**Background**

An integrator of city parking systems is proposing an automatic tower that stores and charges electric bicycles above the pavement. It needs a working model of that parking and charging tower for one customer's exhibition hall. Visitors will run it themselves, with an attendant nearby.

**Goals**

- Offer at least ten storage places on two or more levels, equipped for six vehicles at first.
- Take a vehicle nose first, store it, and return it facing out.
- Supply parked vehicles with 12 V, 2.5 A in total.
- Complete a parking cycle within three minutes, through eight-hour exhibition days.
- Show the working parts to people standing round it.

**Constraints**

- Quantity: one a year.
- Model vehicle, supplied: up to 0.5 kg, 310 mm long, 170 mm high, 112 mm across the handlebar, 76 mm across the side cases and 56 mm across the body. Wheelbase is 224 mm; tyres are 84 mm in diameter and 24 mm wide.
- Height at most 1.4 m. Floor area, with everything at full reach, at most 1.6 m by 2.0 m. Mass at most 55 kg.
- It stands free on a level indoor floor, even with all vehicles on one side.
- Supply: one 230 V socket, 350 W. Apart from the mains cord, no more than 24 V outside a closed housing.
- A stop control is within visitors' reach. Nothing may drop or swing when power is cut.
- Moving parts within visitors' reach keep the 25 mm finger clearance of ISO 13854.
- Controls must not shift or tip under a 20 N press.
- Materials and outside work: about €9,000.

The maker builds special machines and exhibition models. It has joinery, welding, milling, turning, sawing and printing in house, and regular suppliers for castings, mouldings, gears, extrusions, sheet work, coatings and circuit boards.

---

The vehicle weighs 5 N, so strength is seldom the problem. Reach is: a 310 mm vehicle hung outside a tower puts its weight nearly half a metre from the axis. I allow 0.7 kg for whatever carries it, so each loaded carrier is about 12 N at a radius of 440 mm. I also have to turn the vehicle, let go of it safely and find it again.

**Turn the store, not the lift**

Fixed places round a turning lift would work, but the lift would take its rails, screw and leads round with it. A loaded carrier reaching 620 mm would also need a free layer about 190 mm high in which to swing. I turn the storage instead. Two drums share one axis, and the lift makes one straight stroke of 650 mm at the end of a lane. The upper drum has six stations. The lower has five and a gap, through which the lift passes. That gives eleven places.

The carriers are narrow trays hung by two 4 mm rods, 80 mm apart, on four hooks. A loaded tray pulls on the upper pair with about 12 N × 0.22 m / 0.08 m = 33 N, so the hooks have upright saddle walls that the rods can't climb. The lift raises a tray 14 mm above its seat, an eccentric shifts the fork 14 mm, and the lift sets the tray down. Each tray's arm steps out by 40 mm below its hooks. The upper trays' drop bars therefore pass 25 mm outside the lower trays' uprights.

Each drum could be geared straight to a stepper, but with the power cut a visitor could push it round. A six-slot Geneva drive locks it between steps. Its centres are 70 mm apart and its crank radius is 35 mm. Six loaded trays have an inertia of 6 × 1.2 kg × (0.44 m)² = 1.4 kg m². At 45 degrees a second the wheel's peak acceleration is 1.35 × 0.785² = 0.83 rad/s², which asks about 1.2 N m at the drum and no more than that at the crank. A 57 mm stepper through 20:120 gears gives 3 N m at the crank. Dowels and spigots hold the Geneva centres, and 300 mm turntable bearings carry the drums.

For the lift, a toothed belt would be quicker but needs a brake. A Tr8 x 2 screw has a lead angle of about 5 degrees, below the friction angle, so it holds by itself. It must turn at 900 rev/min for 30 mm/s. I step the belt up 1:2, so the motor runs at 450, where it keeps more torque. Carriage, tray and vehicle weigh under 30 N, and the drive is rated at 250 N. The overhung tray puts 12 N × 0.38 m = 4.6 N m on two rail runners 110 mm apart. That is about 46 N on each runner screw, which is light for an M3 that yields at about 1,000 N even in soft stainless steel. Two 20 x 40 profiles, 819 mm long, carry the rails.

**Getting a vehicle over its tray**

The tray lies in the lane, and the vehicle arrives in front of it. A drawer runs out 350 mm with a channel-shaped turntable. A parallelogram of 100 mm links lifts the table by 71 mm, and the drawer brings the vehicle back over the tray. Two jaws grip it, the table withdraws, and the tray rises to the wheels.

The obvious way to turn the table is a motor beneath it. But the raised arm passes only 4.7 mm above the tray's deck, so nothing can hang there. An eighth motor would also want a driver and another trailing lead. The raising stroke happens once for each turn needed, so I let it do the turning. The front links pull a rack 40 mm, which turns a 24-tooth pinion 192 degrees: 180 for the vehicle, ten of overtravel and two for play. A pawl drives a two-tooth ratchet on the way up and slips on the way down. A ball detent keeps the table along the lane.

Raising about 2 kg by 71 mm over half a crank turn takes 20 N × 0.071 m / π = 0.45 N m on average. At the worst crank angle the table rises 39 mm per radian, which takes 0.78 N m. The worm gearbox is rated at 2 N m, which leaves room for the detent and friction, and it holds without power. The drawer only overcomes friction and inertia, so a screw of 8 mm lead with 85 N suits it.

The clamp has one motor and one screw, on the right jaw. Two racks and a pinion move the left jaw equally. Each jaw has four sprung, rubber-tipped plungers of 3.9 N, so both sides together press with 31 N. With friction of 0.6 that holds 19 N, against a 5 N vehicle. The free tips open to 152 mm, which clears the handlebar.

The tray rises between these jaws, within reach of fingers. A deck 140 mm wide would pass the open tips by only 6 mm, and would come within 21 mm of the plates while the jaws still grip. The decks therefore end at their rails, 60 mm across. The charging socket sits on a small ear, nearer the tower than the jaws and the raised arm. Plates that reached down to the tray's level would still bring fully closed jaws within 14 mm of it, so they end 4 mm above the screw's axis. Tables and jaws, open or closed, leave at least 25 mm free.

**Making one of each**

With one machine and €9,000 there is no money for patterns or moulds. A welded frame would need straightening and machining. I use one 15 mm slotted aluminium profile for base, trays and drum posts, sawn and drilled in a jig. The tower's decks and shelves and the links are flat aluminium cut by laser, and only the holes that need a fit are reamed. Their windows save weight and let visitors look in, as do the acrylic tray decks and clamp tables. Hooks, jaw blocks and the cradle are printed in PETG because their shapes would be slow to mill. Gears are hobbed brass, and the Geneva wheels are milled acetal.

Eight-hour days rule out printed motor seats, since a warm stepper would soften PETG. Six of the seven motors sit on aluminium that leads their heat into the structure. The clamp's has a steel bracket on an acrylic platform, so its temperature must be tested. Steppers, rails, screws, bearings, belts and slip rings are bought.

The drawer's and carriage's leads run in small cable chains of 18 mm bend radius. The top motor's lead goes up through the mast's 20 mm bore. Two flat slip rings feed the charging contacts, and spring pins on each tray meet them. A loose steel box holds the mains supply, the drivers and the board.

Slot nuts go into the profiles first. Then come the floor frame, the drawer, the column with its carriage, the lane decks, the lane's tray and the clamp, the lower gearing, the head plate with the lift's motor, the drums, the top drive, the stored trays, the screen's stand and the box. For a new lift belt the base goes on blocks and the screw drops 18 mm.

**Against the brief**

- Places: met. There are eleven on two levels, with seven trays.
- Vehicle size and 0.5 kg: met. The table's channel is 26 mm wide for 24 mm tyres, and the open jaws clear the 112 mm handlebar by 20 mm a side. A 170 mm high vehicle on the lower tier stays 59 mm below the upper trays, and its 310 mm length leaves 16 mm to the tray's drop bars. The clamp holds 19 N against 5 N.
- Returned facing out: to be tested. The table turns 180 degrees on each upward stroke only.
- Charging: met by rating, with a 3 A converter for 2.5 A. Someone must plug the vehicle's lead into the tray by hand.
- Three minutes: to be tested. With a tray waiting in the lane, the strokes up to the hooks add up to about 100 s with three tier steps, and the lift needs some 20 s more to come down again. Fetching an empty tray first adds at least 45 s. That makes 165 s before ramps and pauses; if the test runs past 180 s, the next tray must be fetched between visitors.
- Eight-hour days: to be tested, motor temperatures above all. If the clamp's platform gets too warm for acrylic, it must be aluminium.
- Working parts in view: met for drums, lift and clamp, at the price described below. The slide and the turner show fully only when the drawer runs out.
- Height and floor: met, at 1,243 mm and 1.40 m by 1.73 m with the drawer out, where 1.4 m and 1.6 m by 2.0 m are allowed.
- Mass: to be weighed. My budget is 39 kg, and a full tally with box and vehicle comes nearer 46 kg.
- Standing free: met by calculation. If all six stored trays could hang behind the rear pads, they would tip with 6 × 12 N × 0.16 m = 12 N m. Column and drives alone resist with 88 N × 0.28 m = 25 N m.
- Supply: 230 V is met. I expect to draw about 110 W of the 350 W, to be measured.
- 24 V outside the box: met. The supply gives 24 V, and only the mains cord carries more.
- Stop control: missed for easy reach. It cuts the drivers' supply, but is only 365 mm above the floor, where IEC 60204-1 asks for at least 0.6 m. A taller post must carry it, clear of the trays' path.
- Power cut: missed during a tier step and while the table turns. Screw and worm hold their loads, but the Geneva locks hold the drums only between steps. A drum cut off in mid-step, by a power cut or the stop control, can coast to the end of that step. Each tier's motor needs a spring-applied brake, released only by the drivers' supply, but a strong one would throw the vehicles off. They stand across the drum's travel on tyre shoulders that reach 10 mm to each side, with their weight about 65 mm up, so they tip from 9.81 × 10 / 65 = 1.5 m/s². A brake of 1 N m makes 6 N m at the drum. With three loaded trays at 0.7 kg m², and 0.2 allowed for the drum's own frame, that slows them by 6 / 0.9 × 0.44 = 2.9 m/s². The torque has to be worked out for one vehicle as well as for six, and so has the jolt with which the Geneva drive ends a coasting step. If no torque suits both, the trays must hold their vehicles upright. The turntable can swing ahead of its pawl in mid-turn, where the detent doesn't hold it, so it needs a friction brake whose drag has yet to be calculated. The upper brake may take some of the 157 mm left in height.
- 20 N press: to be tested. At the screen's top edge the stand's own feet fall short by about 0.8 N m, so a link ties it to the base.
- Finger clearance: missed. Carriage and clamp keep 25 mm at their main gaps, and so does a rising tray beside the clamp, but gears and belts inside the drums are open, and the lift has no force limit. I traded guarding for a clear view, so the attendant must keep hands out. Gears, belts and Geneva drives need clear covers, whose shape round the leads, the sensors and the lift's path has to be worked out. The lift's motor current must come down until its stalled push, once measured, can't injure a hand.
- Cost: not costed. Parts and outside work must be priced against the €9,000 before release. Stock profile, flat plate and the absence of tooling serve it.

One more trade-off: no sensor sees whether a station holds a tray. The controller keeps a list, and anyone who moves a tray by hand must correct it. One wrong entry could send a tray into an occupied station and knock a vehicle down, so a sensor on each tier must check the station at the lane before the lift rises. Where it gets a clear sight of the tray has to be worked out.

The model that follows doesn't yet have the tiers' brakes, the turntable's brake, the clear covers, the lift's lower current, the stations' sensors or the higher stop control. All six hold up its release, because visitors stand within reach of every one of these dangers.

design.py (build123d, millimetres) builds the pieces and their assembly, and ends with product, the parts list, where each made piece names the folder of its shop programs. Part 1 of 6:

FILE: design.py
"""Parking and charging tower for electric bicycles, a working model: lane, clamp, turner, lift and two tiers of trays."""

import math
from collections import defaultdict
from contextlib import contextmanager

from build123d import *


def polar(radius, degrees, about=(0, 0)):
    return (about[0] + radius * math.cos(math.radians(degrees)), about[1] + radius * math.sin(math.radians(degrees)))


def ring_of(radius, count, start=0):
    return [polar(radius, start + 360 * k / count) for k in range(count)]


def corners(dx, dy, about=(0, 0)):
    return [(about[0] + i * dx / 2, about[1] + j * dy / 2) for i in (-1, 1) for j in (-1, 1)]


SIDES = (-1, 1)
FOOTED = (Align.CENTER, Align.CENTER, Align.MIN)

# ---- Standard faces
M3, M4, M5 = 3, 4, 5
CLEAR = {M3: 3.4, M4: 4.5, M5: 5.5}
SUNK = {M3: 6.72, M4: 8.96}  # ISO 10642 heads
INSERT = {M3: 6, M4: 8}  # lengths of heat-set inserts, in holes of d + 1
WASHER = 0.5  # ISO 7089 M3, and shim rings
TAP_DEPTH, LEAD_IN, RUNNING, TIGHT, GLUE = 13, 0.4, 0.05, 0.02, 0.1  # a running fit's clearance comes off the shaft; seats of bought parts are reamed tight
BAR, BAR_LIP, BAR_BORE = 15, 1.2, 2.5  # 1515 profile, for M3 slot nuts 5.5 wide
HALF = BAR / 2
BAR_SLOT = [(1.75, 0), (1.75, BAR_LIP), (3, BAR_LIP), (3, 3.2), (1.8, 4.6)]  # half width, depth
CELL, CELL_LIP, CELL_BORE = 20, 1.8, 4.2  # 2040 profile
CELL_SLOT = [(3.1, 0), (3.1, CELL_LIP), (5.5, CELL_LIP), (5.5, 3.4), (2.8, 6.1)]
GUSSET, GUSSET_WALL, GUSSET_HOLE = 20, 2, 12
NEMA17, NEMA17_HOLES, NEMA17_TAP, NEMA17_PILOT, NEMA17_LENGTH, SHAFT_17 = 42, 31, 4.5, 22, 40, 5
NEMA23, NEMA23_HOLES, NEMA23_PILOT, NEMA23_LENGTH, NEMA23_FLANGE = 56.4, 47.14, 38.1, 56, 5
END_CAP = 9
GEARBOX, GEARBOX_MIDDLE = (58, 38, 32), 10  # worm gearbox; its middle lies so far behind the output shaft
GEARBOX_SCREWS = corners(40, 28, (GEARBOX_MIDDLE, 0))
RAIL_HEIGHT, RAIL_PITCH, RUNNER, RUNNER_TOP, RUNNER_HOLES, RUNNER_TAP = 10, 40, 60, 16, 25, 4  # MGN15H
RUNNER_WIDTH, RUNNER_BODY = 32, 43.4  # the steel between its plastic end caps
RAIL_SEAT = 6  # the seat of 5.5 and its lock washer as one
SHAFT, BEARING, BEARING_WIDTH, BEARING_FLANGE = 8, 22, 7, 1.5  # F608
BEARING_SEAT = BEARING - TIGHT / 2  # M7
F688, F6802, THIN_WIDTH, THIN_FLANGE = (8, 16), (15, 24), 5, 1.1  # thin flanged bearings
COLLAR = 8  # DIN 705 A8
NUT_BODY, NUT_FLANGE, NUT_HOLES = 10.2, 3.5, 16  # Tr8 flange nut
PIVOT, PIVOT_LENGTH, BUSH, BUSH_FLANGE, END_FLOAT = 5, 6, 8, 0.8, 0.2  # shoulder screw 5 x 6, and the bush that runs on it
SENSOR, SENSOR_HOLE, SENSOR_LENGTH = 5, 5.3, 30  # M5 x 0.5 inductive sensor
SENSOR_GAP, PIN_GAP = 0.5, 1  # set by its nuts; at a Geneva crank it sees the steel pin and not the aluminium
FAR_SENSOR, FAR_HOLE, FAR_GAP = 8, 8.3, 1.8  # M8 x 1 inductive sensor, for the drums and the turntable
CHAIN, CHAIN_WIDTH, CHAIN_R, CHAIN_END, CHAIN_SCREWS = 10, 12, 18, 20, [(5, 0), (13, 0)]  # cable chain 7 x 7
CLINCH_HOLE = 4.2  # M3 self-clinching nuts and standoffs
PULLEY_WIDTH, BELT_AT, BELT_WIDTH, BELT = 16, 8, 6, 1.2  # 2 mm pitch belt
PULLEY_OVER = 2 * BELT_AT + BELT_WIDTH  # from hub's end to hub's end, where one of a belt's pulleys is turned over
TAKE_UP = 2  # each way, in the slots of a belt's motor
PULLEY_20, PULLEY_40 = 12.2, 25
MODULE, BACKLASH, FACE, FLAT = 1, 0.1, 6, 0.5
RACK_BACK = 7  # from the pitch line
MOTOR_LEAD, SENSOR_LEAD, TRAILING_LEAD, WIRE = 4, 2, 5, 1.6

# ---- Base
BASE_X, BASE_FRONT, BASE_REAR, BASE_TOP = 335, -730, 320, 125
PAD = 2  # rubber pads
FLOOR_TOP = PAD + BAR
FLOOR_Z, TOP_Z, SIDE_X, FRONT_Y, REAR_Y = PAD + HALF, BASE_TOP - HALF, BASE_X - HALF, BASE_FRONT + HALF, BASE_REAR - HALF
LANE = 62  # half its clear width
LANE_X, GUIDE_X = LANE + HALF, 40
SIDE_POSTS_Y = (FRONT_Y, -470, -100, REAR_Y - BAR)
LANE_POST_Y, BED_BAR_Y, TOWER_BARS_Y, DECK_BAR_Y = -435, -450, (-135, 45), 100  # bars under the turf
DECK, DECK_EDGE, TURF, TURF_EDGE = 4, 72, 11, 74
DECK_TOP = BASE_TOP + DECK
PIT_X, PIT_FRONT, PIT_REAR = 88, -127, 7
DECK_SCREWS = [(200, FRONT_Y), (SIDE_X, -300), (200, TOWER_BARS_Y[0]), (60, DECK_BAR_Y), (200, REAR_Y)]
RISER, RISER_HOLE = (25, 118), 24  # where the leads go up the tower
REST_RODS_Y, REST_ROD, REST_ROD_LENGTH, SADDLE, SADDLE_ROD, SADDLE_SCREW = (-570, -300), 4, 180, 24, 4.5, 7
SADDLES_Y = [y + SADDLE_ROD for y in REST_RODS_Y]

# ---- Trays; radii are those of a stored tray
TRAY_X, TRAY_TIP, DECK_START, ACRYLIC = 22.5, 620, 287, 3
HANG_R, STEP_LENGTH = 217, 55
DROP_R = HANG_R - BAR + STEP_LENGTH
TALL, SHORT = (250, 95), (200, 70)  # upright and drop of the upper and the lower trays
ROD, ROD_LENGTH, ROD_DOWN, ROW_PITCH, ROD_PLAY = 4, 100, 18, 80, 0.15
GUARD_R, WHEEL_SLOT, WHEEL_SLOT_R = 455, 14, (306, 598)
TRAY_SCREWS_R = (DECK_START + 8, TRAY_TIP - HALF)
GUARD, GUARD_HEIGHT, GUARD_TAB = 58, 72, (30, 7)
JACK, JACK_AT, JACK_LEADS = 8, (362, 40), 7  # on an ear of the deck, clear of the vehicle, the arm and the clamp
PIN_X, PIN, PIN_TIP_R, PLUG_NOSE_R = 14, 3, 158, 169
YOKE_DOWN, YOKE_HEIGHT, YOKE_WALL, YOKE_BOW = 12, 14, 6, 15
LANE_RAIL_Z = 141  # underside of the tray in the lane

# ---- Drums
STATIONS, LANE_ANGLE, TIER_PITCH = 6, -90, 322
INDEX = 360 / STATIONS
DRUM_R, POST_R, RING, RING_BORE_R = 163, 156, 4, 140
PLATE_WIDTH, PLATE_HEIGHT, PLATE, PLATE_TOP = 108, 150, 3, 1075
PLATE_R = POST_R + HALF + PLATE
PLATE_SCREWS_DOWN, PLATE_HOLE_PITCH = (8, PLATE_HEIGHT - 8), 24
HOOK_X, HOOK_Z, HOOK_R, HOOK_DEPTH, HOOK_SEAT, HOOK_LIP, HOOK_LEAD, SADDLE_UP = 41, 1036, 202, 20.6, 10.6, 17, 2.5, 8
HUNG_TOP = HOOK_Z + SADDLE_UP + ROD_DOWN  # top of a tray on the upper tier
OVERLIFT = 14
CONTACT_Z = HUNG_TOP - HALF
CONTACT = (7, 22, 0.5)  # charging contacts behind the plates
SOCKET_WIDTH, SOCKET_HEIGHT, SOCKET_BACK, SOCKET_SCREW = 42, 26, 4, -6
SOCKET_Z, PLATE_BOLT_Z = CONTACT_Z + OVERLIFT / 2, PLATE_TOP - PLATE_SCREWS_DOWN[0]  # this bolt goes through the post, and sets the hooks' height
CABLE_TIES_Z = (785, 855)  # on the lower posts
LOWER_RING_Z, LOWER_DISC_Z, TOP_RING_Z = 454, 888, 1118
SLEW, SLEW_HEIGHT, SLEW_BORE, SLEW_INNER_R, SLEW_OUTER_R = 300, 10, 250, 131, 144
MID_DECK_Z = LOWER_DISC_Z + RING + SLEW_HEIGHT
THICK = 5
MID_DECK_TOP = MID_DECK_Z + THICK
UPPER_DISC_Z = MID_DECK_TOP + SLEW_HEIGHT
TOP_PLATE_Z = TOP_RING_Z + RING + SLEW_HEIGHT
SLIP, SLIP_BORE, SLIP_EARS_R, SLIP_SCREWS_R, SLIP_FLOAT = 120, 76, 68, 46, 1
TIER_HOME_R, TIER_BOLT, TOP_TAB = (120, 115), 25, 14  # lower and upper: a bolt and a tab that pass their sensor once a turn

# ---- Column and tier drives
FOOT_TOP = FLOOR_TOP + THICK
COLUMN_X, COLUMN_Y, HEAD_Z = 65, -95, 841
COLUMN_FRONT, SPARE_NUT_Z = COLUMN_Y - CELL / 2, 288
COLUMN_SCREWS = [(s * COLUMN_X + k * CELL / 2, COLUMN_Y) for s in SIDES for k in SIDES]
SLIM_POSTS, INNER_POSTS = [(s * 140, 34) for s in SIDES], [(s * 115, 45) for s in SIDES]
BRACE_Z = 349
SLIM_POST = (HEAD_Z - FOOT_TOP - THICK) / 2
WAIST_Z, WAIST_R, HEAD_R = FOOT_TOP + SLIM_POST, 160, 135
FOOT_SCREWS = [(s * x, y) for s in SIDES for x, y in zip((95, 110), TOWER_BARS_Y)]
WAIST_SCREWS = [(s * (COLUMN_X + CELL / 2), COLUMN_FRONT - GUSSET_HOLE) for s in SIDES]
MAST, MAST_BORE, MAST_FLANGE, MAST_TOP = 40, 20, 60, 1000
MAST_SCREWS, FLANGE_SCREWS = ring_of(15, 3, 60), ring_of(25, 4, 45)
DOWEL, DOWEL_DEPTH, MAST_DOWELS, FLANGE_DOWELS = 4, 8, ring_of(15, 2, 90), ring_of(25, 2)  # with the standoffs' spigots they hold the Geneva drives' centres
MAST_PORT, MAST_PORT_Z, SLIP_FEED_R = 4.5, MID_DECK_Z + THICK / 2, 43  # the slip rings' feed lies in a slot of the middle deck
PINION_TEETH, GEAR_TEETH, HUB, SHAFT_BODY = 20, 120, 10, 10
CENTRES = MODULE * (PINION_TEETH + GEAR_TEETH) / 2
CRANK_R, WHEEL_R = CENTRES * math.sin(math.radians(INDEX / 2)), CENTRES * math.cos(math.radians(INDEX / 2))
GENEVA, GENEVA_PIN, GENEVA_PLAY, LOCK_R, CRANK_DISC, CRANK_PLATE, CRANK_GAP = 10, 6, 0.2, 27, 84, 6, 1.5
GENEVA_SCREWS, SPIGOT, SPIGOT_LENGTH = ring_of(30, 3), 6, 3
LOWER_STANDOFF, UPPER_STANDOFF = 12, 42
LOWER_WHEEL_Z, UPPER_WHEEL_Z = LOWER_DISC_Z - LOWER_STANDOFF - GENEVA, UPPER_DISC_Z + RING + UPPER_STANDOFF
LOWER_CRANK_ANGLE, UPPER_CRANK_ANGLE, REAR_ANGLE, REAR_MOTOR_R = 120, -60, 60, 255
LOWER_CRANK, UPPER_CRANK, COUNTER = (polar(CENTRES, a) for a in (LOWER_CRANK_ANGLE, UPPER_CRANK_ANGLE, REAR_ANGLE))
REAR_MOTOR = polar(REAR_MOTOR_R, REAR_ANGLE)
COVER_R, COVER_WALL, COVER_HEIGHT, COVER_LENGTH, COVER_SCREWS = 17, 1.6, 13, 85, [(-41, s * 24) for s in SIDES]  # inside the belt's guard, which the lower trays clear by 6.4
PILLAR, LOWER_PILLAR = 10, 170
LOWER_SHELF_Z = WAIST_Z + THICK + LOWER_PILLAR
LOWER_PILLARS = [(-80, 35), (80, 35), (-15, 112)]
UPPER_PILLARS = [polar(58, UPPER_CRANK_ANGLE + a) for a in (90, 180, 270)]
LOWER_GEAR_Z, UPPER_GEAR_Z = 624, 1104
TOP_RISER, MOUNT, MOUNT_HEIGHT, MOUNT_FLOOR = 20, 62, 49, 6
TOP_MOTOR_Z, REAR_MOTOR_Z = TOP_PLATE_Z + THICK + TOP_RISER + MOUNT_FLOOR, WAIST_Z - MOUNT_FLOOR
REAR_PULLEY_Z = WAIST_Z + 1  # its hub lies in the waist plate's slot
TOP_PINION_LENGTH, PINION_SEAT = TOP_MOTOR_Z - 5 - UPPER_GEAR_Z, F6802[1] - TIGHT / 2
RISER_SCREWS, RISER_PORT, MOUNT_RIB = [(s * 23, 0) for s in SIDES], 8, (24, 16)
TOP_SET_SCREW_Z = TOP_PLATE_Z + THICK + TOP_RISER / 2
CHARGER_Z, CHARGER_SCREWS = 520, 64

# ---- Lift and hanger cam
LIFT, LIFT_RAIL_X, LIFT_RAIL_Z = 650, COLUMN_X - CELL / 2, 60
LIFT_SCREW, LIFT_SCREW_Z, LIFT_SCREW_LENGTH = (0, COLUMN_Y), 6, 850
LIFT_MOTOR, LIFT_MOTOR_Z = (55, 40), 784
BEARING_PILLAR, BEARING_PILLARS = 50, [(s * 22, COLUMN_Y) for s in SIDES]  # they hang a bearing close under the screw's pulley
BEARING_PLATE_Z = HEAD_Z - BEARING_PILLAR - THICK
LIFT_BELT_ANGLE = math.degrees(math.atan2(LIFT_SCREW[1] - LIFT_MOTOR[1], LIFT_SCREW[0] - LIFT_MOTOR[0]))
STOP, STOP_HEIGHT = 12, 8
CARRIAGE_Z, CARRIAGE, CARRIAGE_FRONT, CARRIAGE_REAR = 65, 8, -205, -8  # so low that the fork keeps a finger's 25 (ISO 13854) under the lower ring when it hangs a tray there
ANGLE, ANGLE_WALL, ANGLE_LENGTH, ANGLE_Y = 50, 6, 36, COLUMN_Y + CELL / 2 + RUNNER_TOP
ANGLE_Z, ANGLE_TAPS = CARRIAGE_Z - ANGLE_WALL, corners(18, 28, (0, 29))
ANGLE_SCREWS = [(s * LIFT_RAIL_X + x, ANGLE_Y + y) for s in SIDES for x, y in ANGLE_TAPS]
LIFT_CHAIN_X, LIFT_CHAIN_Y, LIFT_CHAIN_BEND, CHAIN_POST, CHAIN_POST_SCREW = 23, -20, 42, 10, 8  # behind the columns, just right of the screw
WELL_X, WELL_RIGHT, WELL_REAR = 110, 99, LIFT_CHAIN_Y + CHAIN + 2 * CHAIN_R  # waist and deck keep a finger's 25 from the carriage's plate and angles
HANGER, CAM, CAM_AT = 14, 22, (-45, -36)  # stroke and eccentric
FORK_Z, FORK, FORK_RUNNER_Y = CARRIAGE_Z + CARRIAGE + RUNNER_TOP, 8, -172
FORK_TOP = FORK_Z + FORK
BRIDGE_SCREWS, BRIDGE_Z, BRIDGE_TOP = corners(66, 24, CAM_AT), FORK_TOP + 9, 5
CRADLE_Y, CRADLE_WIDTH, CRADLE_WALL, CRADLE_SCREWS = -(DROP_R + HANGER), 29, 7, [(0, -8), (0, 14), (-22, 15), (22, 15)]
CRADLE_HORN, CRADLE_FLARE, CRADLE_TAPER = 14, 4, (6, 36)  # it finds a tray that hangs 6 aside; play and lean add up to 4.6
SHORT_RAIL = 80

# ---- Slide, linkage and turner, all under the lane's tray
SLIDE, DRAWER_REAR, DRAWER_FRONT, DRAWER_X, DRAWER = 350, -290, -660, 58, 5
DRAWER_Z = FLOOR_TOP + RUNNER_TOP
DRAWER_TOP = DRAWER_Z + DRAWER
DRAWER_BAR, DRAWER_BAR_FRONT, DRAWER_BAR_SCREWS_Y = (8, 12), -540, (-532, -480, -420, -360)
SLIDE_SCREW_Z, SLIDE_MOTOR_Y, NUT_BLOCK, NUT_BLOCK_WIDTH, NUT_BLOCK_SCREW_X = 25, -262, 15, 42, 15
LINK, LINK_DOWN, LINK_UP, LINK_WIDTH, LINK_PITCH, LINK_PLATE = 100, 15, 75, 14, 70, 5
RAISE = LINK * (math.sin(math.radians(LINK_UP)) - math.sin(math.radians(LINK_DOWN)))
ARM_Z, ARM_FLOOR, ARM_X, ARM_BAR, ARM_FRONT, ARM_REAR = 93, 4, 45, (10, 15), -755, -480
ARM_TOP, LINK_X = ARM_Z + ARM_FLOOR, ARM_X + BUSH_FLANGE + END_FLOAT / 2
ARM_PIVOT_Z, ARM_PIVOTS_Y = ARM_TOP + ARM_BAR[1] / 2, (-735, -735 + LINK_PITCH)
ARM_SCREWS_Y, STEP_SCREWS_Y, STEP_REAR = (-700, -600, -495), (-748, -680), -660
LINK_RUN, LINK_RISE = polar(LINK, LINK_DOWN)
PIVOTS_Y, PIVOT_Z = [y + LINK_RUN for y in ARM_PIVOTS_Y], ARM_PIVOT_Z - LINK_RISE
CHEEK, TIE, TAIL, CON_ROD = 6, 8, 24, 70
SWING = LINK_UP - LINK_DOWN
TAIL_AT = polar(TAIL, -90 + SWING / 2, (PIVOTS_Y[1], PIVOT_Z))  # y, z
THROW = TAIL * math.sin(math.radians(SWING / 2))
RAISE_AXIS = (PIVOTS_Y[1] + CON_ROD, TAIL_AT[1])
RAISE_PLATE_X, RAISE_CRANK_X, RAISE_CRANK = 20, 31, 8
RAISE_PLATE_SCREWS = (-19, 21)
RAISE_SENSORS, RAISE_SENSOR_WALL, PRINT_WALL = (-37, PIVOTS_Y[1]), 26, 4  # they see the rear tie rod at each end of its swing: arm down, arm up
TABLE_SENSOR, TABLE_SENSOR_TOP = (0, -400), 100  # it sees the lowered turntable when that lies along the lane
SLIDE_OUT, SLIDE_OUT_SCREWS = (DRAWER_REAR - SLIDE - 48, 26), [(FRONT_Y, 56), (FRONT_Y, 76)]  # y, z; it sees the runner's steel body
DRAWER_CHAIN_X, DRAWER_CHAIN_ENDS, DRAWER_CHAIN_BEND = -38, (-370, -500), -300  # the moving and the fixed end
CHAIN_SHELF_Z, CHAIN_SHELF = DRAWER_TOP + CHAIN + 2 * CHAIN_R, 4
TURN_TEETH, RATCHET_TEETH, RATCHET_R, RATCHET_DEPTH, RATCHET = 24, 2, 16, 2, 5
OVERTRAVEL, LOST_MOTION = 10, 2  # degrees that the pawl falls back behind its tooth, and that play in links, fork and teeth takes from the stroke
RACK_STROKE = math.pi * MODULE * TURN_TEETH * (180 + OVERTRAVEL + LOST_MOTION) / 360
LOBE_AT = polar(RACK_STROKE / math.sin(math.radians(SWING)), SWING - 90, (ARM_PIVOTS_Y[0], ARM_PIVOT_Z))
STATION_Y = -450  # middle of the clamp, and of the raised turntable
TURN_Y = STATION_Y - RAISE
TURN_RACK_X, TURN_RACK_ENDS = MODULE * TURN_TEETH / 2, (LOBE_AT[0] - 10 - TURN_Y, 48)
SLEEVE, AXLE, AXLE_HEAD, AXLE_TAP, CARRIER = 14, 10, 16, 11, 3
AXLE_SPIGOT, AXLE_HEAD_HEIGHT, AXLE_KEY, AXLE_KEY_DEPTH, AXLE_KEY_PILOT = 1.2, 1.5, 4, 3, (4.1, 5)  # a socket for a 4 mm hexagon key (ISO 2936), and the hole it is broached in
DETENT_Z, DETENT, DETENT_R, DETENT_DROP, NOTCH_ANGLE, DETENT_ANGLE = ARM_TOP + FACE + CARRIER, 3, 22, 1, 100, 125  # it draws the table in from 4 degrees, and holds 0.45 N m
BALL, BALL_STROKE, BALL_PRELOAD, BALL_CASE, BALL_CASE_LENGTH = 4.5, 1.5, 0.2, 8, 16  # ball plunger M8
BALL_R, DETENT_BLOCK, DETENT_EAR, DETENT_SCREW = DETENT_R - DETENT_DROP + BALL / 2, 10, 4, 10.5
RATCHET_Z = DETENT_Z + DETENT
RATCHET_SCREWS, DISC_SCREWS = (ring_of(12.5, 2, a) for a in (90, 145))
PAWL_SCREWS, PAWL_ROOT, PAWL_TIP_R, PAWL, PAWL_BLADE = [(17.5, 21), (10.5, 25.5)], (15.4, 16), RATCHET_R - RATCHET_DEPTH + 0.3, 4, 1.2
TURNTABLE, TURNTABLE_FLARE, LEDGE = (30, 8, 2, 260), (1.4, 15), 5.5  # channel: width, height, wall, length
KEEPER, KEEPER_SCREW, KEEPER_PITCH = 22, 5, 12
TURN_KEEPERS_Y = (TURN_Y - 150, TURN_Y - 46)

# ---- Clamp; y counts from its middle
BED_X, BED_Y = (-210, 290), 95
CLAMP_TRAVEL, CLAMP_RESERVE = 50, 10  # each jaw opens and closes so far from the model vehicle; the free tips then stand 152 and 32 apart
TABLE_Z, TABLE, TABLE_X, JAW_X = 164, 6, 75.5, 80  # a rising tray keeps a finger's 25 (ISO 13854) from the tables and from the jaws, open or closed
CLAMP_RAIL, CLAMP_RAIL_X = CLAMP_RESERVE + RUNNER + CLAMP_TRAVEL, JAW_X - CLAMP_RESERVE  # on the bed, sunk in the turf under the table
TABLE_POSTS = [(104, s * 82) for s in SIDES]
PEDESTAL_POSTS = corners(68, 54, (240, 0))
BED_SCREWS = [(s * LANE_X, y) for s in SIDES for y in (-75, 75)] + [(x, BED_BAR_Y - STATION_Y) for x in (-200, 200, 275)]
JAW_Z, CLAMP_AXIS_Z, CLAMP_MOTOR_X = DECK_TOP + RUNNER_TOP, 207, 227
JAW_BARREL, JAW_LENGTH, JAW_FLANGE, JAW_NUT, JAW_PLATE, JAW_GAP = 36, 20, (5, 42), 14, 4, 18
JAW_BOSS, JAW_RIB, JAW_RIB_ANGLES = 9, 4, (0, 72, 90, 108, 180)
JAW_NECK, JAW_NECK_WIDTH, JAW_FOOT = (15, 30), 24, 5
FINGER = 25  # ISO 13854; the barrel is so short, and the motor so far out, that the open jaw keeps this from the screw's collar, the bridge and the end of the table's slot
JAW_SCREWS = corners(30, 7, (0, CLAMP_AXIS_Z + 12.5))  # y, z; so high that their heads, too, keep a finger's 25 from the tray
PLUNGERS_Y, PLUNGER_Z, PLUNGER, PLUNGER_LENGTH, GRIP, PLUNGER_TRAVEL, PRESSED, FILM = (-36, -12, 12, 36), 238, 4, 60, 28, 8, 2, 0.4
JAW_FRONT = JAW_X - 2 * JAW_PLATE - JAW_GAP
SPRING_LENGTH = JAW_GAP - FILM - PRESSED - 2
CLAMP_TEETH, CLAMP_RACK_ENDS, CLAMP_RACK_SCREWS = 44, (-59, 114), (99, 108)
CLAMP_RACK_Y, CLAMP_STOP, STOP_PLAY = MODULE * CLAMP_TEETH / 2, (50, -3), 0.3  # a dowel in each rack runs in a slot of the bed, which the rack covers
RACK_HEIGHT = 5.5
BRACKET, BRACKET_SCREWS_X = 3, (CLAMP_MOTOR_X + 22, CLAMP_MOTOR_X + 36)
COUPLING, COUPLING_LENGTH, COUPLING_X, CLAMP_SCREW_LENGTH = 19, 25, CLAMP_MOTOR_X - 7, 130
THRUST_WALL, THRUST_SEAT, THRUST_FOOT, THRUST_RIB, THRUST_SCREWS = 8, F688[1] - 0.05, (36, 40, 7), (16, 25), corners(14, 28, (24, 0))
THRUST_X = COUPLING_X - COUPLING_LENGTH - WASHER - THIN_FLANGE - THRUST_WALL
CLAMP_HOME, FILM_LEAD, CLAMP_LEAD, LEAD_HOLE = (JAW_X + CLAMP_TRAVEL + 48, 13), (150, -60), (CLAMP_MOTOR_X + 32, 55), 8
CLAMP_HOME_Z = DECK_TOP + 4 - SENSOR_GAP  # under the runner's steel body when the jaws are open

# ---- Screen and box
STAND, STAND_TOP, STAND_FEET = (414, SIDE_POSTS_Y[1]), 396, (90, 63)
SCREEN_AT, SCREEN_TILT, SCREEN, SCREEN_HOLES, SCREEN_BAR = (422, -542, 390), 25, (176, 100), (168, 108), 212
STOP_AT, STOP_PLATE_Z, STOP_PLATE, STOP_HOLE, STOP_DEPTH = (41, 28), 335, 4, 22.3, 40  # from the stand's post, just behind the screen's top edge
BOX_AT, BOX_TURN, BOX, SHEET, LID_SKIRT = (569, 2), 3, (400, 300, 200), 1, 14
LID_PLAY, LID_SHIFT = 1, 0.9  # the lid slips on with this play a side, and its screws then draw its rear skirt to the body
SEAM, RELIEF = 0.2, 2.5  # gap at a welded corner, and the height at which it begins
LOCK_AT, LOCK = (0, -92), 19
LOCK_LENGTH, TONGUE, BOX_LIP = 18, 50, 12  # the lock's tongue turns under the front wall's lip
CHASSIS, CHASSIS_Z, CHASSIS_SHEET = (380, 270), 10, 1.5  # all inside the box
CHASSIS_SCREWS = corners(CHASSIS[0] - 20, CHASSIS[1] - 20)
DRIVER, DRIVER_HOLES, DRIVERS_AT = (33, 96, 56), 88, [(-145 + 38 * k, -55) for k in range(7)]
SUPPLY, SUPPLY_HOLES, SUPPLY_AT = (215, 115, 30), (150, 50), (62, 58)
BOARD, BOARD_HOLES, BOARD_AT, BOARD_POST = (110, 90, 1.6), (100, 80), (-112, 62), 10
BOARD_POWER, BOARD_STOP, BOARD_SIGNALS, BOARD_DRIVERS = (47, 22), (48, 5), (-6, 36), [(13 * k, -39) for k in range(-3, 4)]  # its connectors
RELAY, RELAY_HOLES, RELAY_AT = (33.5, 68.5, 47), 60, (135, -60)
TRUNK_GLAND, MAINS_GLAND, SIGNAL_GLAND = (-55, 95), (100, 150), (5, 150)  # along the wall, height
EARTH_STUD, LID_STUD, LID_SCREWS_X = (150, 90), (165, 110), (-150, 150)
STRIP_AT, STRIP = (240, TOWER_BARS_Y[1]), (150, 15, 22)

# ---- Model vehicle, from the middle of its tray's deck
WHEELBASE, TYRE_R, TYRE, CROWN = 224, 42, 22, 2.5


# ================================================================ Features that many pieces share

def holes(d, points):
    """Round holes in the sketch that is being drawn."""
    with Locations(*points):
        Circle(d / 2, mode=Mode.SUBTRACT)


def patch(x0, x1, y0, y1, radius=0, mode=Mode.ADD):
    """A rectangle between its edges."""
    with Locations(((x0 + x1) / 2, (y0 + y1) / 2)):
        if radius:
            RectangleRounded(abs(x1 - x0), abs(y1 - y0), radius, mode=mode)
        else:
            Rectangle(abs(x1 - x0), abs(y1 - y0), mode=mode)


def window(x0, x1, y0, y1, radius=6):
    patch(x0, x1, y0, y1, radius, Mode.SUBTRACT)


def outline(points, mode=Mode.ADD):
    clockwise = sum(a[0] * b[1] - a[1] * b[0] for a, b in zip(points, [*points[1:], points[0]])) < 0
    Polygon(*(points[::-1] if clockwise else points), align=None, mode=mode)


def strap(a, b, width, mode=Mode.ADD):
    """A round-ended strip from centre a to centre b."""
    with Locations(((a[0] + b[0]) / 2, (a[1] + b[1]) / 2)):
        SlotCenterToCenter(math.dist(a, b), width, rotation=math.degrees(math.atan2(b[1] - a[1], b[0] - a[0])), mode=mode)


def block(x0, x1, y0, y1, z0, z1, mode=Mode.ADD):
    with Locations(((x0 + x1) / 2, (y0 + y1) / 2, (z0 + z1) / 2)):
        Box(abs(x1 - x0), abs(y1 - y0), abs(z1 - z0), mode=mode)


def bore(d, depth, points, along=(0, 0, -1), mode=Mode.SUBTRACT):
    """Holes that start at the points and go along that way."""
    with Locations(*[Plane(p, z_dir=along) for p in points]):
        Cylinder(d / 2, depth, align=FOOTED, mode=mode)


def boss(d, height, points, along=(0, 0, 1)):
    bore(d, height, points, along, Mode.ADD)


def sunk(d, points, along=(0, 0, -1), below=0):
    """Countersinks for ISO 10642 heads, which lie flush or so far below."""
    with Locations(*[Plane(p, z_dir=along) for p in points]):
        Cone(SUNK[d] / 2 + below, d / 2, (SUNK[d] - d) / 2 + below, align=FOOTED, mode=Mode.SUBTRACT)


def lead_in(d, points, along=(0, 0, -1)):
    """Chamfers at the mouths of seats and bores."""
    with Locations(*[Plane(p, z_dir=along) for p in points]):
        Cone(d / 2 + LEAD_IN, d / 2 - LEAD_IN, 2 * LEAD_IN, align=FOOTED, mode=Mode.SUBTRACT)


def level(points, z):
    return [(x, y, z) for x, y in points]


def turned_by(points, degrees, about=(0, 0)):
    return [polar(math.hypot(x, y), degrees + math.degrees(math.atan2(y, x)), about) for x, y in points]


def half_section(points):
    """The half section of a round piece, from (diameter, z) corners."""
    with BuildSketch(Plane.XZ) as section:
        outline([(d / 2, z) for d, z in points])
    return section.sketch


def sector_windows(inner, outer, count, spoke, start=0):
    with BuildSketch() as windows:
        Circle(outer)
        Circle(inner, mode=Mode.SUBTRACT)
        with PolarLocations(outer / 2 + 1, count, start):
            Rectangle(outer + 2, spoke, mode=Mode.SUBTRACT)
        fillet(windows.vertices(), 5)
    return windows.sketch


def slotted(size, slot, centres, bore_d):
    """The section of a slotted profile made of square cells."""
    with BuildSketch() as section:
        RectangleRounded(size * len(centres), size, 0.6)
        groove = [(w, size / 2 - d) for w, d in slot] + [(-w, size / 2 - d) for w, d in reversed(slot)]
        for x, turn in [(x, a) for x in centres for a in (0, 180)] + [(centres[0], 90), (centres[-1], -90)]:
            with Locations(Location((x, 0), turn)):
                outline(groove, Mode.SUBTRACT)
        holes(bore_d, [(x, 0) for x in centres])
    return section.sketch


def profile_bar(length, across=(), upright=(), tapped=(), rods=()):
    """1515 profile along z, with screw holes along x (across) or y (upright), reamed holes for rods, and tapped ends (0, 1)."""
    with BuildPart() as bar:
        extrude(slotted(BAR, BAR_SLOT, [0], BAR_BORE), length)
        for z in across:
            bore(CLEAR[M3], BAR, [(HALF, 0, z)], (-1, 0, 0))
        for z in upright:
            bore(CLEAR[M3], BAR, [(0, HALF, z)], (0, -1, 0))
        for z in rods:
            bore(ROD - TIGHT, BAR, [(HALF, 0, z)], (-1, 0, 0))
        for end in tapped:
            bore(M3, TAP_DEPTH, [(0, 0, end * length)], (0, 0, 1 - 2 * end))
    return bar.part


def gear_outline(teeth):
    """Involute teeth at 20 degrees, the first one on +x."""
    pitch = MODULE * teeth / 2
    base, tip, root = pitch * math.cos(math.radians(20)), pitch + MODULE, pitch - 1.25 * MODULE
    involute = lambda r: math.degrees(math.tan(a := math.acos(min(base / r, 1))) - a)
    half = lambda r: math.degrees((math.pi * MODULE / 2 - BACKLASH) / (2 * pitch)) + involute(pitch) - involute(r)
    with BuildSketch() as wheel:
        with BuildLine():
            edges = []
            for a in (360 * k / teeth for k in range(teeth)):
                rise, fall = ([Vector(polar(r, a + s * half(r))) for r in (root, pitch, tip)] for s in SIDES)
                edges += [Edge.make_three_point_arc(*rise), Edge.make_line(rise[2], fall[2]), Edge.make_three_point_arc(*fall[::-1]),
                          Edge.make_line(fall[0], polar(root, a + 360 / teeth - half(root)))]
            add(edges)
        make_face()
    return wheel.sketch


def rack_gaps(first, count):
    """Tooth gaps along x, on a pitch line at y = 0, with the teeth toward +y."""
    slope, half = math.tan(math.radians(20)), math.pi * MODULE / 4 + BACKLASH / 2
    with BuildSketch() as gaps:
        with Locations(*[((first + k) * math.pi * MODULE, 0) for k in range(count)]):
            outline([(s * (half + h * slope), h) for s, h in ((1, MODULE), (-1, MODULE), (-1, -1.25 * MODULE), (1, -1.25 * MODULE))])
    return gaps.sketch


def tube_spacer(outside, inside, length):
    with BuildPart() as spacer:
        revolve(half_section([(inside, 0), (outside - 0.6, 0), (outside, 0.3), (outside, length - 0.3), (outside - 0.6, length), (inside, length)]), Axis.Z)
    return spacer.part


def tapped_pillar(d, length):
    with BuildPart() as pillar:
        revolve(half_section([(0, 0), (d - 1, 0), (d, 0.5), (d, length - 0.5), (d - 1, length), (0, length)]), Axis.Z)
        bore(M4, TAP_DEPTH, [(0, 0, 0)], (0, 0, 1))
        bore(M4, TAP_DEPTH, [(0, 0, length)])
    return pillar.part


def shaft_section(low, body, high):
    """A shaft with a journal for a 608 bearing at each end."""
    top = low + body + high
    return [(0, 0), (SHAFT - 1, 0), (SHAFT, 0.5), (SHAFT, low), (SHAFT_BODY, low), (SHAFT_BODY, low + body), (SHAFT, low + body), (SHAFT, top - 0.5), (SHAFT - 1, top), (0, top)]


def stepped_shaft(lengths, flats):
    """Each flat for a set screw lies on +x: (diameter, from, to)."""
    with BuildPart() as shaft:
        revolve(half_section(shaft_section(*lengths)), Axis.Z)
        for d, low, high in flats:
            block(d / 2 - FLAT, d, -d, d, low, high, Mode.SUBTRACT)
    return shaft.part


def belt_slots(width, points, degrees):
    """Slots along a belt that runs at this angle."""
    for point in points:
        strap(polar(-TAKE_UP, degrees, point), polar(TAKE_UP, degrees, point), width, Mode.SUBTRACT)


# ================================================================ Base

def make_front_bar():
    return profile_bar(2 * BASE_X, across=[BASE_X + s * x for s in SIDES for x in (SIDE_X, GUIDE_X)], upright=[BASE_X + s * LANE_X for s in SIDES])


def make_floor_side_bar():
    start = BASE_FRONT + BAR
    return profile_bar(BASE_REAR - start, across=[y - start for y in (LANE_POST_Y, *TOWER_BARS_Y, REAR_Y)], upright=[y - start for y in SIDE_POSTS_Y[1:]], tapped=[0])


def make_top_side_bar():
    return profile_bar(BASE_REAR - BASE_FRONT, across=[y - BASE_FRONT for y in (BED_BAR_Y, TOWER_BARS_Y[0], DECK_BAR_Y, REAR_Y)], upright=[y - BASE_FRONT for y in SIDE_POSTS_Y])


def make_lane_bar():
    return profile_bar(TOWER_BARS_Y[0] + HALF - BASE_FRONT, across=[y - BASE_FRONT for y in (BED_BAR_Y, TOWER_BARS_Y[0])], upright=[y - BASE_FRONT for y in (FRONT_Y, LANE_POST_Y)])


def make_guide_bar():
    return profile_bar(TOWER_BARS_Y[0] - FRONT_Y - BAR, across=[LANE_POST_Y - FRONT_Y - HALF], tapped=[0, 1])


def make_cross_bar():
    return profile_bar(2 * (BASE_X - BAR), tapped=[0, 1])


def make_tower_bar():
    return profile_bar(2 * (BASE_X - BAR), across=[BASE_X - BAR + s * GUIDE_X for s in SIDES], tapped=[0, 1])


def make_floor_half_bar():
    return profile_bar(SIDE_X - GUIDE_X - BAR, upright=[LANE_X - GUIDE_X - HALF], tapped=[0, 1])


def make_top_half_bar():
    return profile_bar(SIDE_X - LANE_X - BAR, tapped=[0, 1])


def make_base_post():
    return profile_bar(BASE_TOP - BAR - FLOOR_TOP, tapped=[0, 1])


def lawn_plan(side, edge):
    """One half of the base from above, without the lane and the lift's pit."""
    with BuildSketch() as plan:
        well = [(LIFT_CHAIN_X + 12, WELL_REAR), (LIFT_CHAIN_X + 12, PIT_REAR), (WELL_RIGHT, PIT_REAR)] if side > 0 else [(WELL_X, WELL_REAR)]
        well += [(well[-1][0], COLUMN_Y + CELL / 2), (PIT_X, COLUMN_FRONT)]
        outline([(side * x, y) for x, y in [(edge, BASE_FRONT), (BASE_X, BASE_FRONT), (BASE_X, BASE_REAR), (0, BASE_REAR), (0, WELL_REAR), *well, (PIT_X, PIT_FRONT), (edge, PIT_FRONT)]])
        for y in SADDLES_Y:
            window(0, side * (LANE + BAR + 1), y - SADDLE / 2 - 1, y + SADDLE / 2 + 1, 0)
        with Locations(SLIM_POSTS[side > 0]):
            Rectangle(BAR + 2, BAR + 2, mode=Mode.SUBTRACT)
        if side > 0:
            holes(RISER_HOLE, [RISER])
    return plan.sketch


def deck_board(side):
    screws = [(side * x, y) for x, y in DECK_SCREWS]
    with BuildPart() as board:
        with BuildSketch():
            add(lawn_plan(side, DECK_EDGE))
            window(BED_X[0] - 1, BED_X[1] + 1, STATION_Y - BED_Y - 1, STATION_Y + BED_Y + 1, 0)
            holes(7, [(side * SIDE_X, y) for y in SIDE_POSTS_Y])  # over the frame's screw heads
            window(0, side * (LANE + BAR - 2), BASE_FRONT, BASE_FRONT + BAR, 0)
            holes(CLEAR[M3], screws)
        extrude(amount=DECK)
        sunk(M3, level(screws, DECK))
    return board.part


def make_left_deck():
    return deck_board(-1)


def make_right_deck():
    return deck_board(1)


def turf(side):
    with BuildPart() as mat:
        with BuildSketch():
            add(lawn_plan(side, TURF_EDGE))
            holes(PILLAR + 2, [(side * x, STATION_Y + side * y) for x, y in TABLE_POSTS + PEDESTAL_POSTS * (side > 0)])
            holes(LEAD_HOLE, [(side * x, STATION_Y + side * y) for x, y in [FILM_LEAD] + [CLAMP_LEAD] * (side > 0)])
            window(0, side * (CLAMP_RACK_ENDS[1] + CLAMP_TRAVEL + 3), STATION_Y - side * 33, STATION_Y, 0)
            window(0, side * (CLAMP_RAIL_X + CLAMP_RAIL + 2), STATION_Y - RUNNER_WIDTH / 2 - 3, STATION_Y + RUNNER_WIDTH / 2 + 3, 0)
            window(0, side * (REST_ROD_LENGTH / 2 + 2), REST_RODS_Y[0] - 4, REST_RODS_Y[0] + 4, 0)
            window(0, side * (REST_ROD_LENGTH / 2 + 2), REST_RODS_Y[1] - 4, REST_RODS_Y[1] + 4, 0)
        extrude(amount=TURF)
    return mat.part


def make_left_turf():
    return turf(-1)


def make_right_turf():
    return turf(1)


def make_rod_saddle():
    rod_z = LANE_RAIL_Z - REST_ROD / 2 - BASE_TOP
    with BuildPart() as saddle:
        block(-HALF, HALF, -SADDLE / 2, SADDLE / 2, 0, 4)
        block(-HALF, HALF, -SADDLE / 2, 3, 0, rod_z + 5)
        bore(REST_ROD + GLUE, BAR, [(HALF, -SADDLE_ROD, rod_z)], (-1, 0, 0))
        bore(CLEAR[M3], 4, [(0, SADDLE_SCREW, 4)])
    return saddle.part


def make_end_stop():
    with BuildPart() as stop:
        block(-STOP / 2, STOP / 2, -HALF, HALF, 0, STOP_HEIGHT)
        bore(CLEAR[M3], STOP_HEIGHT, [(0, 0, STOP_HEIGHT)])
    return stop.part


# ================================================================ Trays and stations

def tray_upright(length):
    return profile_bar(length, across=[length - HALF], rods=[length - ROD_DOWN, length - ROD_DOWN - ROW_PITCH])


def make_tall_upright():
    return tray_upright(TALL[0])


def make_short_upright():
    return tray_upright(SHORT[0])


def make_tall_drop():
    return profile_bar(TALL[1])


def make_short_drop():
    return profile_bar(SHORT[1])


def make_step_bar():
    return profile_bar(STEP_LENGTH, across=[STEP_LENGTH - HALF])


def make_tray_rail():
    start = DROP_R + HALF
    return profile_bar(TRAY_TIP - start, across=[TRAY_TIP - HALF - start, *(JACK_AT[0] + s * JACK_LEADS / 2 - start for s in SIDES)])


def make_tray_rung():
    return profile_bar(2 * TRAY_X - BAR, tapped=[0, 1])


def make_tray_deck():
    """x runs outward from the tower's axis."""
    with BuildPart() as deck:
        with BuildSketch():
            patch(DECK_START, TRAY_TIP, -TRAY_X - HALF, TRAY_X + HALF, 2)
            patch(JACK_AT[0] - 1.5 * JACK, JACK_AT[0] + 1.5 * JACK, 0, JACK_AT[1] + JACK, 2)  # the charging socket's ear
            window(*WHEEL_SLOT_R, -WHEEL_SLOT / 2, WHEEL_SLOT / 2, 3)
            with Locations(*[(GUARD_R, s * TRAY_X) for s in SIDES]):
                Rectangle(GUARD_TAB[0] + 0.4, ACRYLIC + 0.4, mode=Mode.SUBTRACT)
            holes(CLEAR[M3], [(r, s * TRAY_X) for r in TRAY_SCREWS_R for s in SIDES])
            holes(JACK, [JACK_AT])
        extrude(amount=ACRYLIC)
    return deck.part


def make_tray_guard():
    """Two of these and their floor make a stand for a slim bicycle that is put on by hand. Its tabs drop into any tray, and it lifts out for automatic parking."""
    with BuildPart() as guard:
        with BuildSketch():
            patch(-GUARD / 2, GUARD / 2, 0, GUARD_HEIGHT, 2)
            patch(-GUARD_TAB[0] / 2, GUARD_TAB[0] / 2, -GUARD_TAB[1], 0)
        extrude(amount=ACRYLIC)
    return guard.part


def make_guard_floor():
    with BuildPart() as floor:
        with BuildSketch():
            Rectangle(GUARD - 4, 2 * TRAY_X - ACRYLIC)
        extrude(amount=ACRYLIC)
    return floor.part


def make_plug():
    """The charging plug stands on the tray's top rung and points along z, toward the tower."""
    reach = HANG_R - HALF - PLUG_NOSE_R
    noses = [(s * PIN_X, 0, 0) for s in SIDES]
    with BuildPart() as plug:
        with BuildSketch():
            RectangleRounded(2 * PIN_X + 12, 12, 3)
        extrude(amount=6)
        boss(8, reach, noses)
        bore(PIN + GLUE, 20, [(x, 0, reach) for x, _, _ in noses])
        for x, _, _ in noses:
            block(x - 1.2, x + 1.2, -1.2, 6, 12, reach - 12, Mode.SUBTRACT)  # for the leads
        bore(CLEAR[M3], 6, [(0, 0, 6)])
    return plug.part


def make_yoke():
    """A bow whose horns pass outside the hooks and lead the tray in; y points to the tower."""
    inner = HOOK_X + 11
    half = [(inner, 0), (inner + 4, 15), (inner + 13, 15), (inner + 11, -3), (TRAY_X + 5, -YOKE_BOW)]
    with BuildPart() as yoke:
        with BuildSketch() as plan:
            outline(half + [(-x, y) for x, y in reversed(half)])
            fillet(plan.vertices(), 2)
        extrude(amount=YOKE_HEIGHT)
        seats = [(s * TRAY_X, -YOKE_WALL, YOKE_HEIGHT / 2) for s in SIDES]
        bore(CLEAR[M3], YOKE_WALL, seats, (0, 1, 0))
        bore(6.5, YOKE_BOW, seats, (0, -1, 0))
    return yoke.part


def make_station_plate():
    """y counts from the upper row of hooks."""
    top = PLATE_TOP - HOOK_Z
    with BuildPart() as plate:
        with BuildSketch():
            patch(-PLATE_WIDTH / 2, PLATE_WIDTH / 2, top - PLATE_HEIGHT, top, 2)
            holes(CLEAR[M4], [(s * HOOK_X, y) for s in SIDES for y in (0, -ROW_PITCH)])
            holes(CLEAR[M3], [(k * PLATE_HOLE_PITCH, top - d) for k in range(-2, 3) for d in PLATE_SCREWS_DOWN])
            for s in SIDES:
                strap((s * PIN_X, CONTACT_Z - HOOK_Z), (s * PIN_X, CONTACT_Z - HOOK_Z + OVERLIFT - 1), PIN + 5, Mode.SUBTRACT)
        extrude(amount=PLATE)
    return plate.part


STUD_SECTION = [(CLEAR[M4], 0), (22, 0), (22, 3), (14, 3), (14, 7), (13, 7.5), (8, 7.5), (8, HOOK_R - PLATE_R - 0.3), (7.4, HOOK_R - PLATE_R), (CLEAR[M4], HOOK_R - PLATE_R)]


def make_stud():
    with BuildPart() as stud:
        revolve(half_section(STUD_SECTION), Axis.Z)
    return stud.part


def hook(flag=0):
    """A teardrop along z with a saddle on top; the tray's rod lies in it along x, between upright walls that its overhang can't climb.
    The saddle's mouth is steep enough for the tray's weight to draw the rod in, and the nose is bevelled to lead the uprights in."""
    rod_z, seat_r = HANG_R - HOOK_R, ROD / 2 + ROD_PLAY
    flank = [(SADDLE_UP + ROD_PLAY, seat_r), (SADDLE_UP + 2.5, seat_r), (HOOK_LIP, 5)]
    with BuildPart() as piece:
        with BuildSketch() as drop:
            outline([(-9, HOOK_LIP), (9, HOOK_LIP), (9.5, -6), (7, -22), (1, -22), (-9, -6)])
            fillet(drop.vertices(), 2.5)
        extrude(amount=HOOK_DEPTH)
        with BuildSketch(Plane.XZ):
            for s in SIDES:
                outline([(s * (9.5 - HOOK_LEAD), HOOK_DEPTH), (s * 10.5, HOOK_DEPTH), (s * 10.5, HOOK_DEPTH - HOOK_LEAD - 1)])
        extrude(amount=25, both=True, mode=Mode.SUBTRACT)
        if flag:
            with BuildSketch():
                strap((5, 7), (flag, 7), 5)
            extrude(amount=4)
        with BuildSketch(Plane.YZ):
            with Locations((SADDLE_UP + ROD_PLAY, rod_z)):
                Circle(seat_r)
            outline([(y, rod_z - d) for y, d in flank] + [(y, rod_z + d) for y, d in reversed(flank)])
        extrude(amount=10, both=True, mode=Mode.SUBTRACT)
        bore(CLEAR[M4], HOOK_DEPTH, [(0, 0, HOOK_DEPTH)])
        bore(8, HOOK_DEPTH - HOOK_SEAT, [(0, 0, HOOK_DEPTH)])
    return piece.part


def make_hook():
    return hook()


def make_flag_hook():
    return hook(flag=69)

def make_socket():
    """It straddles a post from behind; z points outward, and the contacts lie on its two pads."""
    pad = SOCKET_BACK + PIN_TIP_R - POST_R + HALF - CONTACT[2]
    with BuildPart() as socket:
        with BuildSketch():
            RectangleRounded(SOCKET_WIDTH, SOCKET_HEIGHT, 2)
        extrude(amount=SOCKET_BACK + BAR - 0.3)
        block(-HALF - 0.15, HALF + 0.15, -SOCKET_HEIGHT, SOCKET_HEIGHT, SOCKET_BACK, 2 * BAR, Mode.SUBTRACT)
        for s in SIDES:
            block(s * PIN_X - CONTACT[0] / 2 - 0.3, s * PIN_X + CONTACT[0] / 2 + 0.3, -CONTACT[1] / 2 - 0.3, CONTACT[1] / 2 + 0.3, pad, 2 * BAR, Mode.SUBTRACT)
            block(s * PIN_X - 2, s * PIN_X + 2, -SOCKET_HEIGHT, SOCKET_HEIGHT, 0, pad - 3, Mode.SUBTRACT)  # the leads come along these grooves
        bore(3.5, pad, [(s * PIN_X, 0, 0) for s in SIDES], (0, 0, 1))
        bore(CLEAR[M3], SOCKET_BACK, [(0, SOCKET_SCREW, SOCKET_BACK)])
        bore(8, SOCKET_BACK, [(0, PLATE_BOLT_Z - SOCKET_Z, SOCKET_BACK)])  # over the plate's nut
    return socket.part


def make_contact():
    with BuildPart() as strip:
        with BuildSketch():
            RectangleRounded(CONTACT[0], CONTACT[1], 1)
        extrude(amount=CONTACT[2])
    return strip.part


# ================================================================ Drums

STATION_ANGLES = [LANE_ANGLE + INDEX * k for k in range(STATIONS)]
FLANK_ANGLES = [LANE_ANGLE + s * INDEX / 2 for s in SIDES]
GUSSET_TAPS = [p for a in STATION_ANGLES for p in turned_by([(POST_R, s * (HALF + GUSSET_HOLE)) for s in SIDES], a)]
LOWER_HOME, UPPER_HOME = (TIER_HOME_R[0], 0), polar(TIER_HOME_R[1], UPPER_CRANK_ANGLE + 180)
LOWER_HOME_Z, UPPER_HOME_Z = LOWER_DISC_Z + RING - TIER_BOLT - 0.7 * M4 - FAR_GAP, TOP_RING_Z + RING + FAR_GAP
FLANK_TAPS = [turned_by([(POST_R, -s * (HALF + GUSSET_HOLE))], a)[0] for s, a in zip(SIDES, FLANK_ANGLES)]


def make_upper_post():
    return profile_bar(TOP_RING_Z - UPPER_DISC_Z - RING, across=[PLATE_BOLT_Z - UPPER_DISC_Z - RING], tapped=[0])


def make_lower_post():
    return profile_bar(LOWER_DISC_Z - LOWER_RING_Z - RING, across=[PLATE_BOLT_Z - TIER_PITCH - LOWER_RING_Z - RING], tapped=[0, 1])


def make_tier_disc():
    """Countersunk screws centre it on the slewing ring."""
    with BuildPart() as disc:
        with BuildSketch():
            Circle(DRUM_R)
            add(sector_windows(54, 136, STATIONS, 18), mode=Mode.SUBTRACT)
            Circle(MAST / 2 + 2, mode=Mode.SUBTRACT)
            holes(CLEAR[M4], ring_of(SLEW_OUTER_R, 4, 45))
            holes(SPIGOT, GENEVA_SCREWS)
            holes(CLEAR[M3], [polar(POST_R, a) for a in STATION_ANGLES + FLANK_ANGLES] + ring_of(SLIP_SCREWS_R, 2, 90))
            holes(M3, FLANK_TAPS + GUSSET_TAPS)
            holes(M4, [(-TIER_HOME_R[0], 0)])
        extrude(amount=RING)
        sunk(M4, level(ring_of(SLEW_OUTER_R, 4, 45), RING))
    return disc.part


def make_top_ring():
    with BuildPart() as ring:
        with BuildSketch():
            Circle(DRUM_R)
            Circle(SLEW_OUTER_R - 7, mode=Mode.SUBTRACT)
            strap(UPPER_HOME, polar(SLEW_OUTER_R, UPPER_CRANK_ANGLE + 180), TOP_TAB)
            holes(CLEAR[M4], ring_of(SLEW_OUTER_R, 4, 45))
            holes(M3, GUSSET_TAPS)
        extrude(amount=RING)
    return ring.part


def make_lower_ring():
    """Open toward the lane, where the lift passes."""
    with BuildPart() as ring:
        with BuildSketch() as plan:
            Circle(DRUM_R)
            Circle(RING_BORE_R, mode=Mode.SUBTRACT)
            outline([(0, 0), *(polar(2 * DRUM_R, a - s * 4) for s, a in zip(SIDES, FLANK_ANGLES))], Mode.SUBTRACT)
            fillet([v for v in plan.vertices() if v.Y < -1], 2)
            holes(CLEAR[M3], [polar(POST_R, a) for a in STATION_ANGLES[1:] + FLANK_ANGLES])
        extrude(amount=RING)
    return ring.part


def make_geneva_wheel():
    with BuildPart() as wheel:
        with BuildSketch():
            Circle(WHEEL_R)
            holes(2 * (LOCK_R + GENEVA_PLAY), ring_of(CENTRES, STATIONS))
            for a in STATION_ANGLES:
                strap(polar(CENTRES - CRANK_R - 0.5, a), polar(CENTRES, a), GENEVA_PIN + 2 * GENEVA_PLAY, Mode.SUBTRACT)
            Circle(MAST / 2 + 1, mode=Mode.SUBTRACT)
            holes(SPIGOT, GENEVA_SCREWS)
        extrude(amount=GENEVA)
        sunk(M4, level(GENEVA_SCREWS, GENEVA))
    return wheel.part


CRANK_TOP = CRANK_PLATE + CRANK_GAP + GENEVA
CRANK_SECTION = [(SHAFT, 0), (CRANK_DISC, 0), (CRANK_DISC, CRANK_PLATE), (2 * LOCK_R, CRANK_PLATE), (2 * LOCK_R, CRANK_TOP - 1), (2 * LOCK_R - 2, CRANK_TOP), (SHAFT, CRANK_TOP)]


def make_geneva_crank():
    """The pin stands on +x; the locking drum is cut away there for the wheel's horns, and chamfered to enter the wheel's arc."""
    with BuildPart() as crank:
        revolve(half_section(CRANK_SECTION), Axis.Z)
        bore(2 * (WHEEL_R + 1), CRANK_GAP + GENEVA, [(CENTRES, 0, CRANK_TOP)])
        lead_in(SHAFT, [(0, 0, 0)], (0, 0, 1))
        bore(GENEVA_PIN - TIGHT, CRANK_PLATE, [(CRANK_R, 0, CRANK_PLATE)])
        bore(M4, LOCK_R, [(-LOCK_R, 0, CRANK_TOP - GENEVA / 2)], (1, 0, 0))
    return crank.part


def standoff_section(length):
    spigot = SPIGOT - TIGHT
    end = [(0, 0), (spigot - 0.6, 0), (spigot, 0.3), (spigot, SPIGOT_LENGTH), (PILLAR, SPIGOT_LENGTH)]
    return end + [(d, length + 2 * SPIGOT_LENGTH - z) for d, z in reversed(end)]


def standoff(length):
    """Its spigots enter reamed holes in the disc and the Geneva wheel."""
    with BuildPart() as piece:
        revolve(half_section(standoff_section(length)), Axis.Z)
        bore(M4, TAP_DEPTH, [(0, 0, 0)], (0, 0, 1))
        bore(M4, TAP_DEPTH, [(0, 0, length + 2 * SPIGOT_LENGTH)])
    return piece.part


def make_lower_standoff():
    return standoff(LOWER_STANDOFF)


def make_upper_standoff():
    return standoff(UPPER_STANDOFF)


GEAR_HUB, PINION_HUB, GEAR_WINDOW, GEAR_WINDOWS = 24, 16, 32, ring_of(36, 6, 30)


def make_tier_gear():
    with BuildPart() as gear:
        extrude(gear_outline(GEAR_TEETH), FACE)
        boss(GEAR_HUB, HUB, [(0, 0, FACE)])
        bore(SHAFT_BODY, FACE + HUB, [(0, 0, FACE + HUB)])
        lead_in(SHAFT_BODY, [(0, 0, 0)], (0, 0, 1))
        bore(GEAR_WINDOW, FACE, level(GEAR_WINDOWS, FACE))
        bore(M4, GEAR_HUB / 2, [(GEAR_HUB / 2, 0, FACE + HUB / 2)], (-1, 0, 0))
    return gear.part


def tier_pinion(section, screw_z):
    with BuildPart() as pinion:
        revolve(half_section(section), Axis.Z)
        extrude(gear_outline(PINION_TEETH), section[-1][1], mode=Mode.INTERSECT)
        lead_in(SHAFT, [(0, 0, section[-1][1])])
        bore(M4, PINION_HUB / 2, [(PINION_HUB / 2, 0, screw_z)], (-1, 0, 0))
    return pinion.part


LOWER_SHAFT_Z = LOWER_SHELF_Z + THICK + BEARING_FLANGE - BEARING_WIDTH
LOWER_PINION_LENGTH, COUNTER_SHAFT = LOWER_GEAR_Z + FACE - LOWER_SHAFT_Z - BEARING_WIDTH, 200
PINION_BLANK = [(SHAFT, 0), (MODULE * (PINION_TEETH + 2), 0), (MODULE * (PINION_TEETH + 2), FACE)]
JOURNAL, JOURNAL_Z = F6802[0] + TIGHT / 2, TOP_PLATE_Z - THIN_FLANGE - UPPER_GEAR_Z  # k5
LOWER_PINION_SECTION = [*PINION_BLANK, (PINION_HUB, FACE), (PINION_HUB, LOWER_PINION_LENGTH), (SHAFT, LOWER_PINION_LENGTH)]
TOP_PINION_SECTION = [*PINION_BLANK, (F6802[0] + 2, FACE), (F6802[0] + 2, JOURNAL_Z), (JOURNAL, JOURNAL_Z), (JOURNAL, TOP_PINION_LENGTH - 0.5), (JOURNAL - 1, TOP_PINION_LENGTH), (SHAFT, TOP_PINION_LENGTH)]


def make_lower_pinion():
    """Its hub stands on the shelf's bearing."""
    return tier_pinion(LOWER_PINION_SECTION, LOWER_PINION_LENGTH - HUB / 2)


def make_top_pinion():
    """It runs in two bearings of its own, so that the motor's shaft gives it torque only."""
    return tier_pinion(TOP_PINION_SECTION, TOP_SET_SCREW_Z - UPPER_GEAR_Z)


LOWER_SHAFT = (BEARING_WIDTH, HEAD_Z - LOWER_SHELF_Z - THICK - 2 * BEARING_FLANGE, LOWER_WHEEL_Z + GENEVA - HEAD_Z + BEARING_FLANGE)
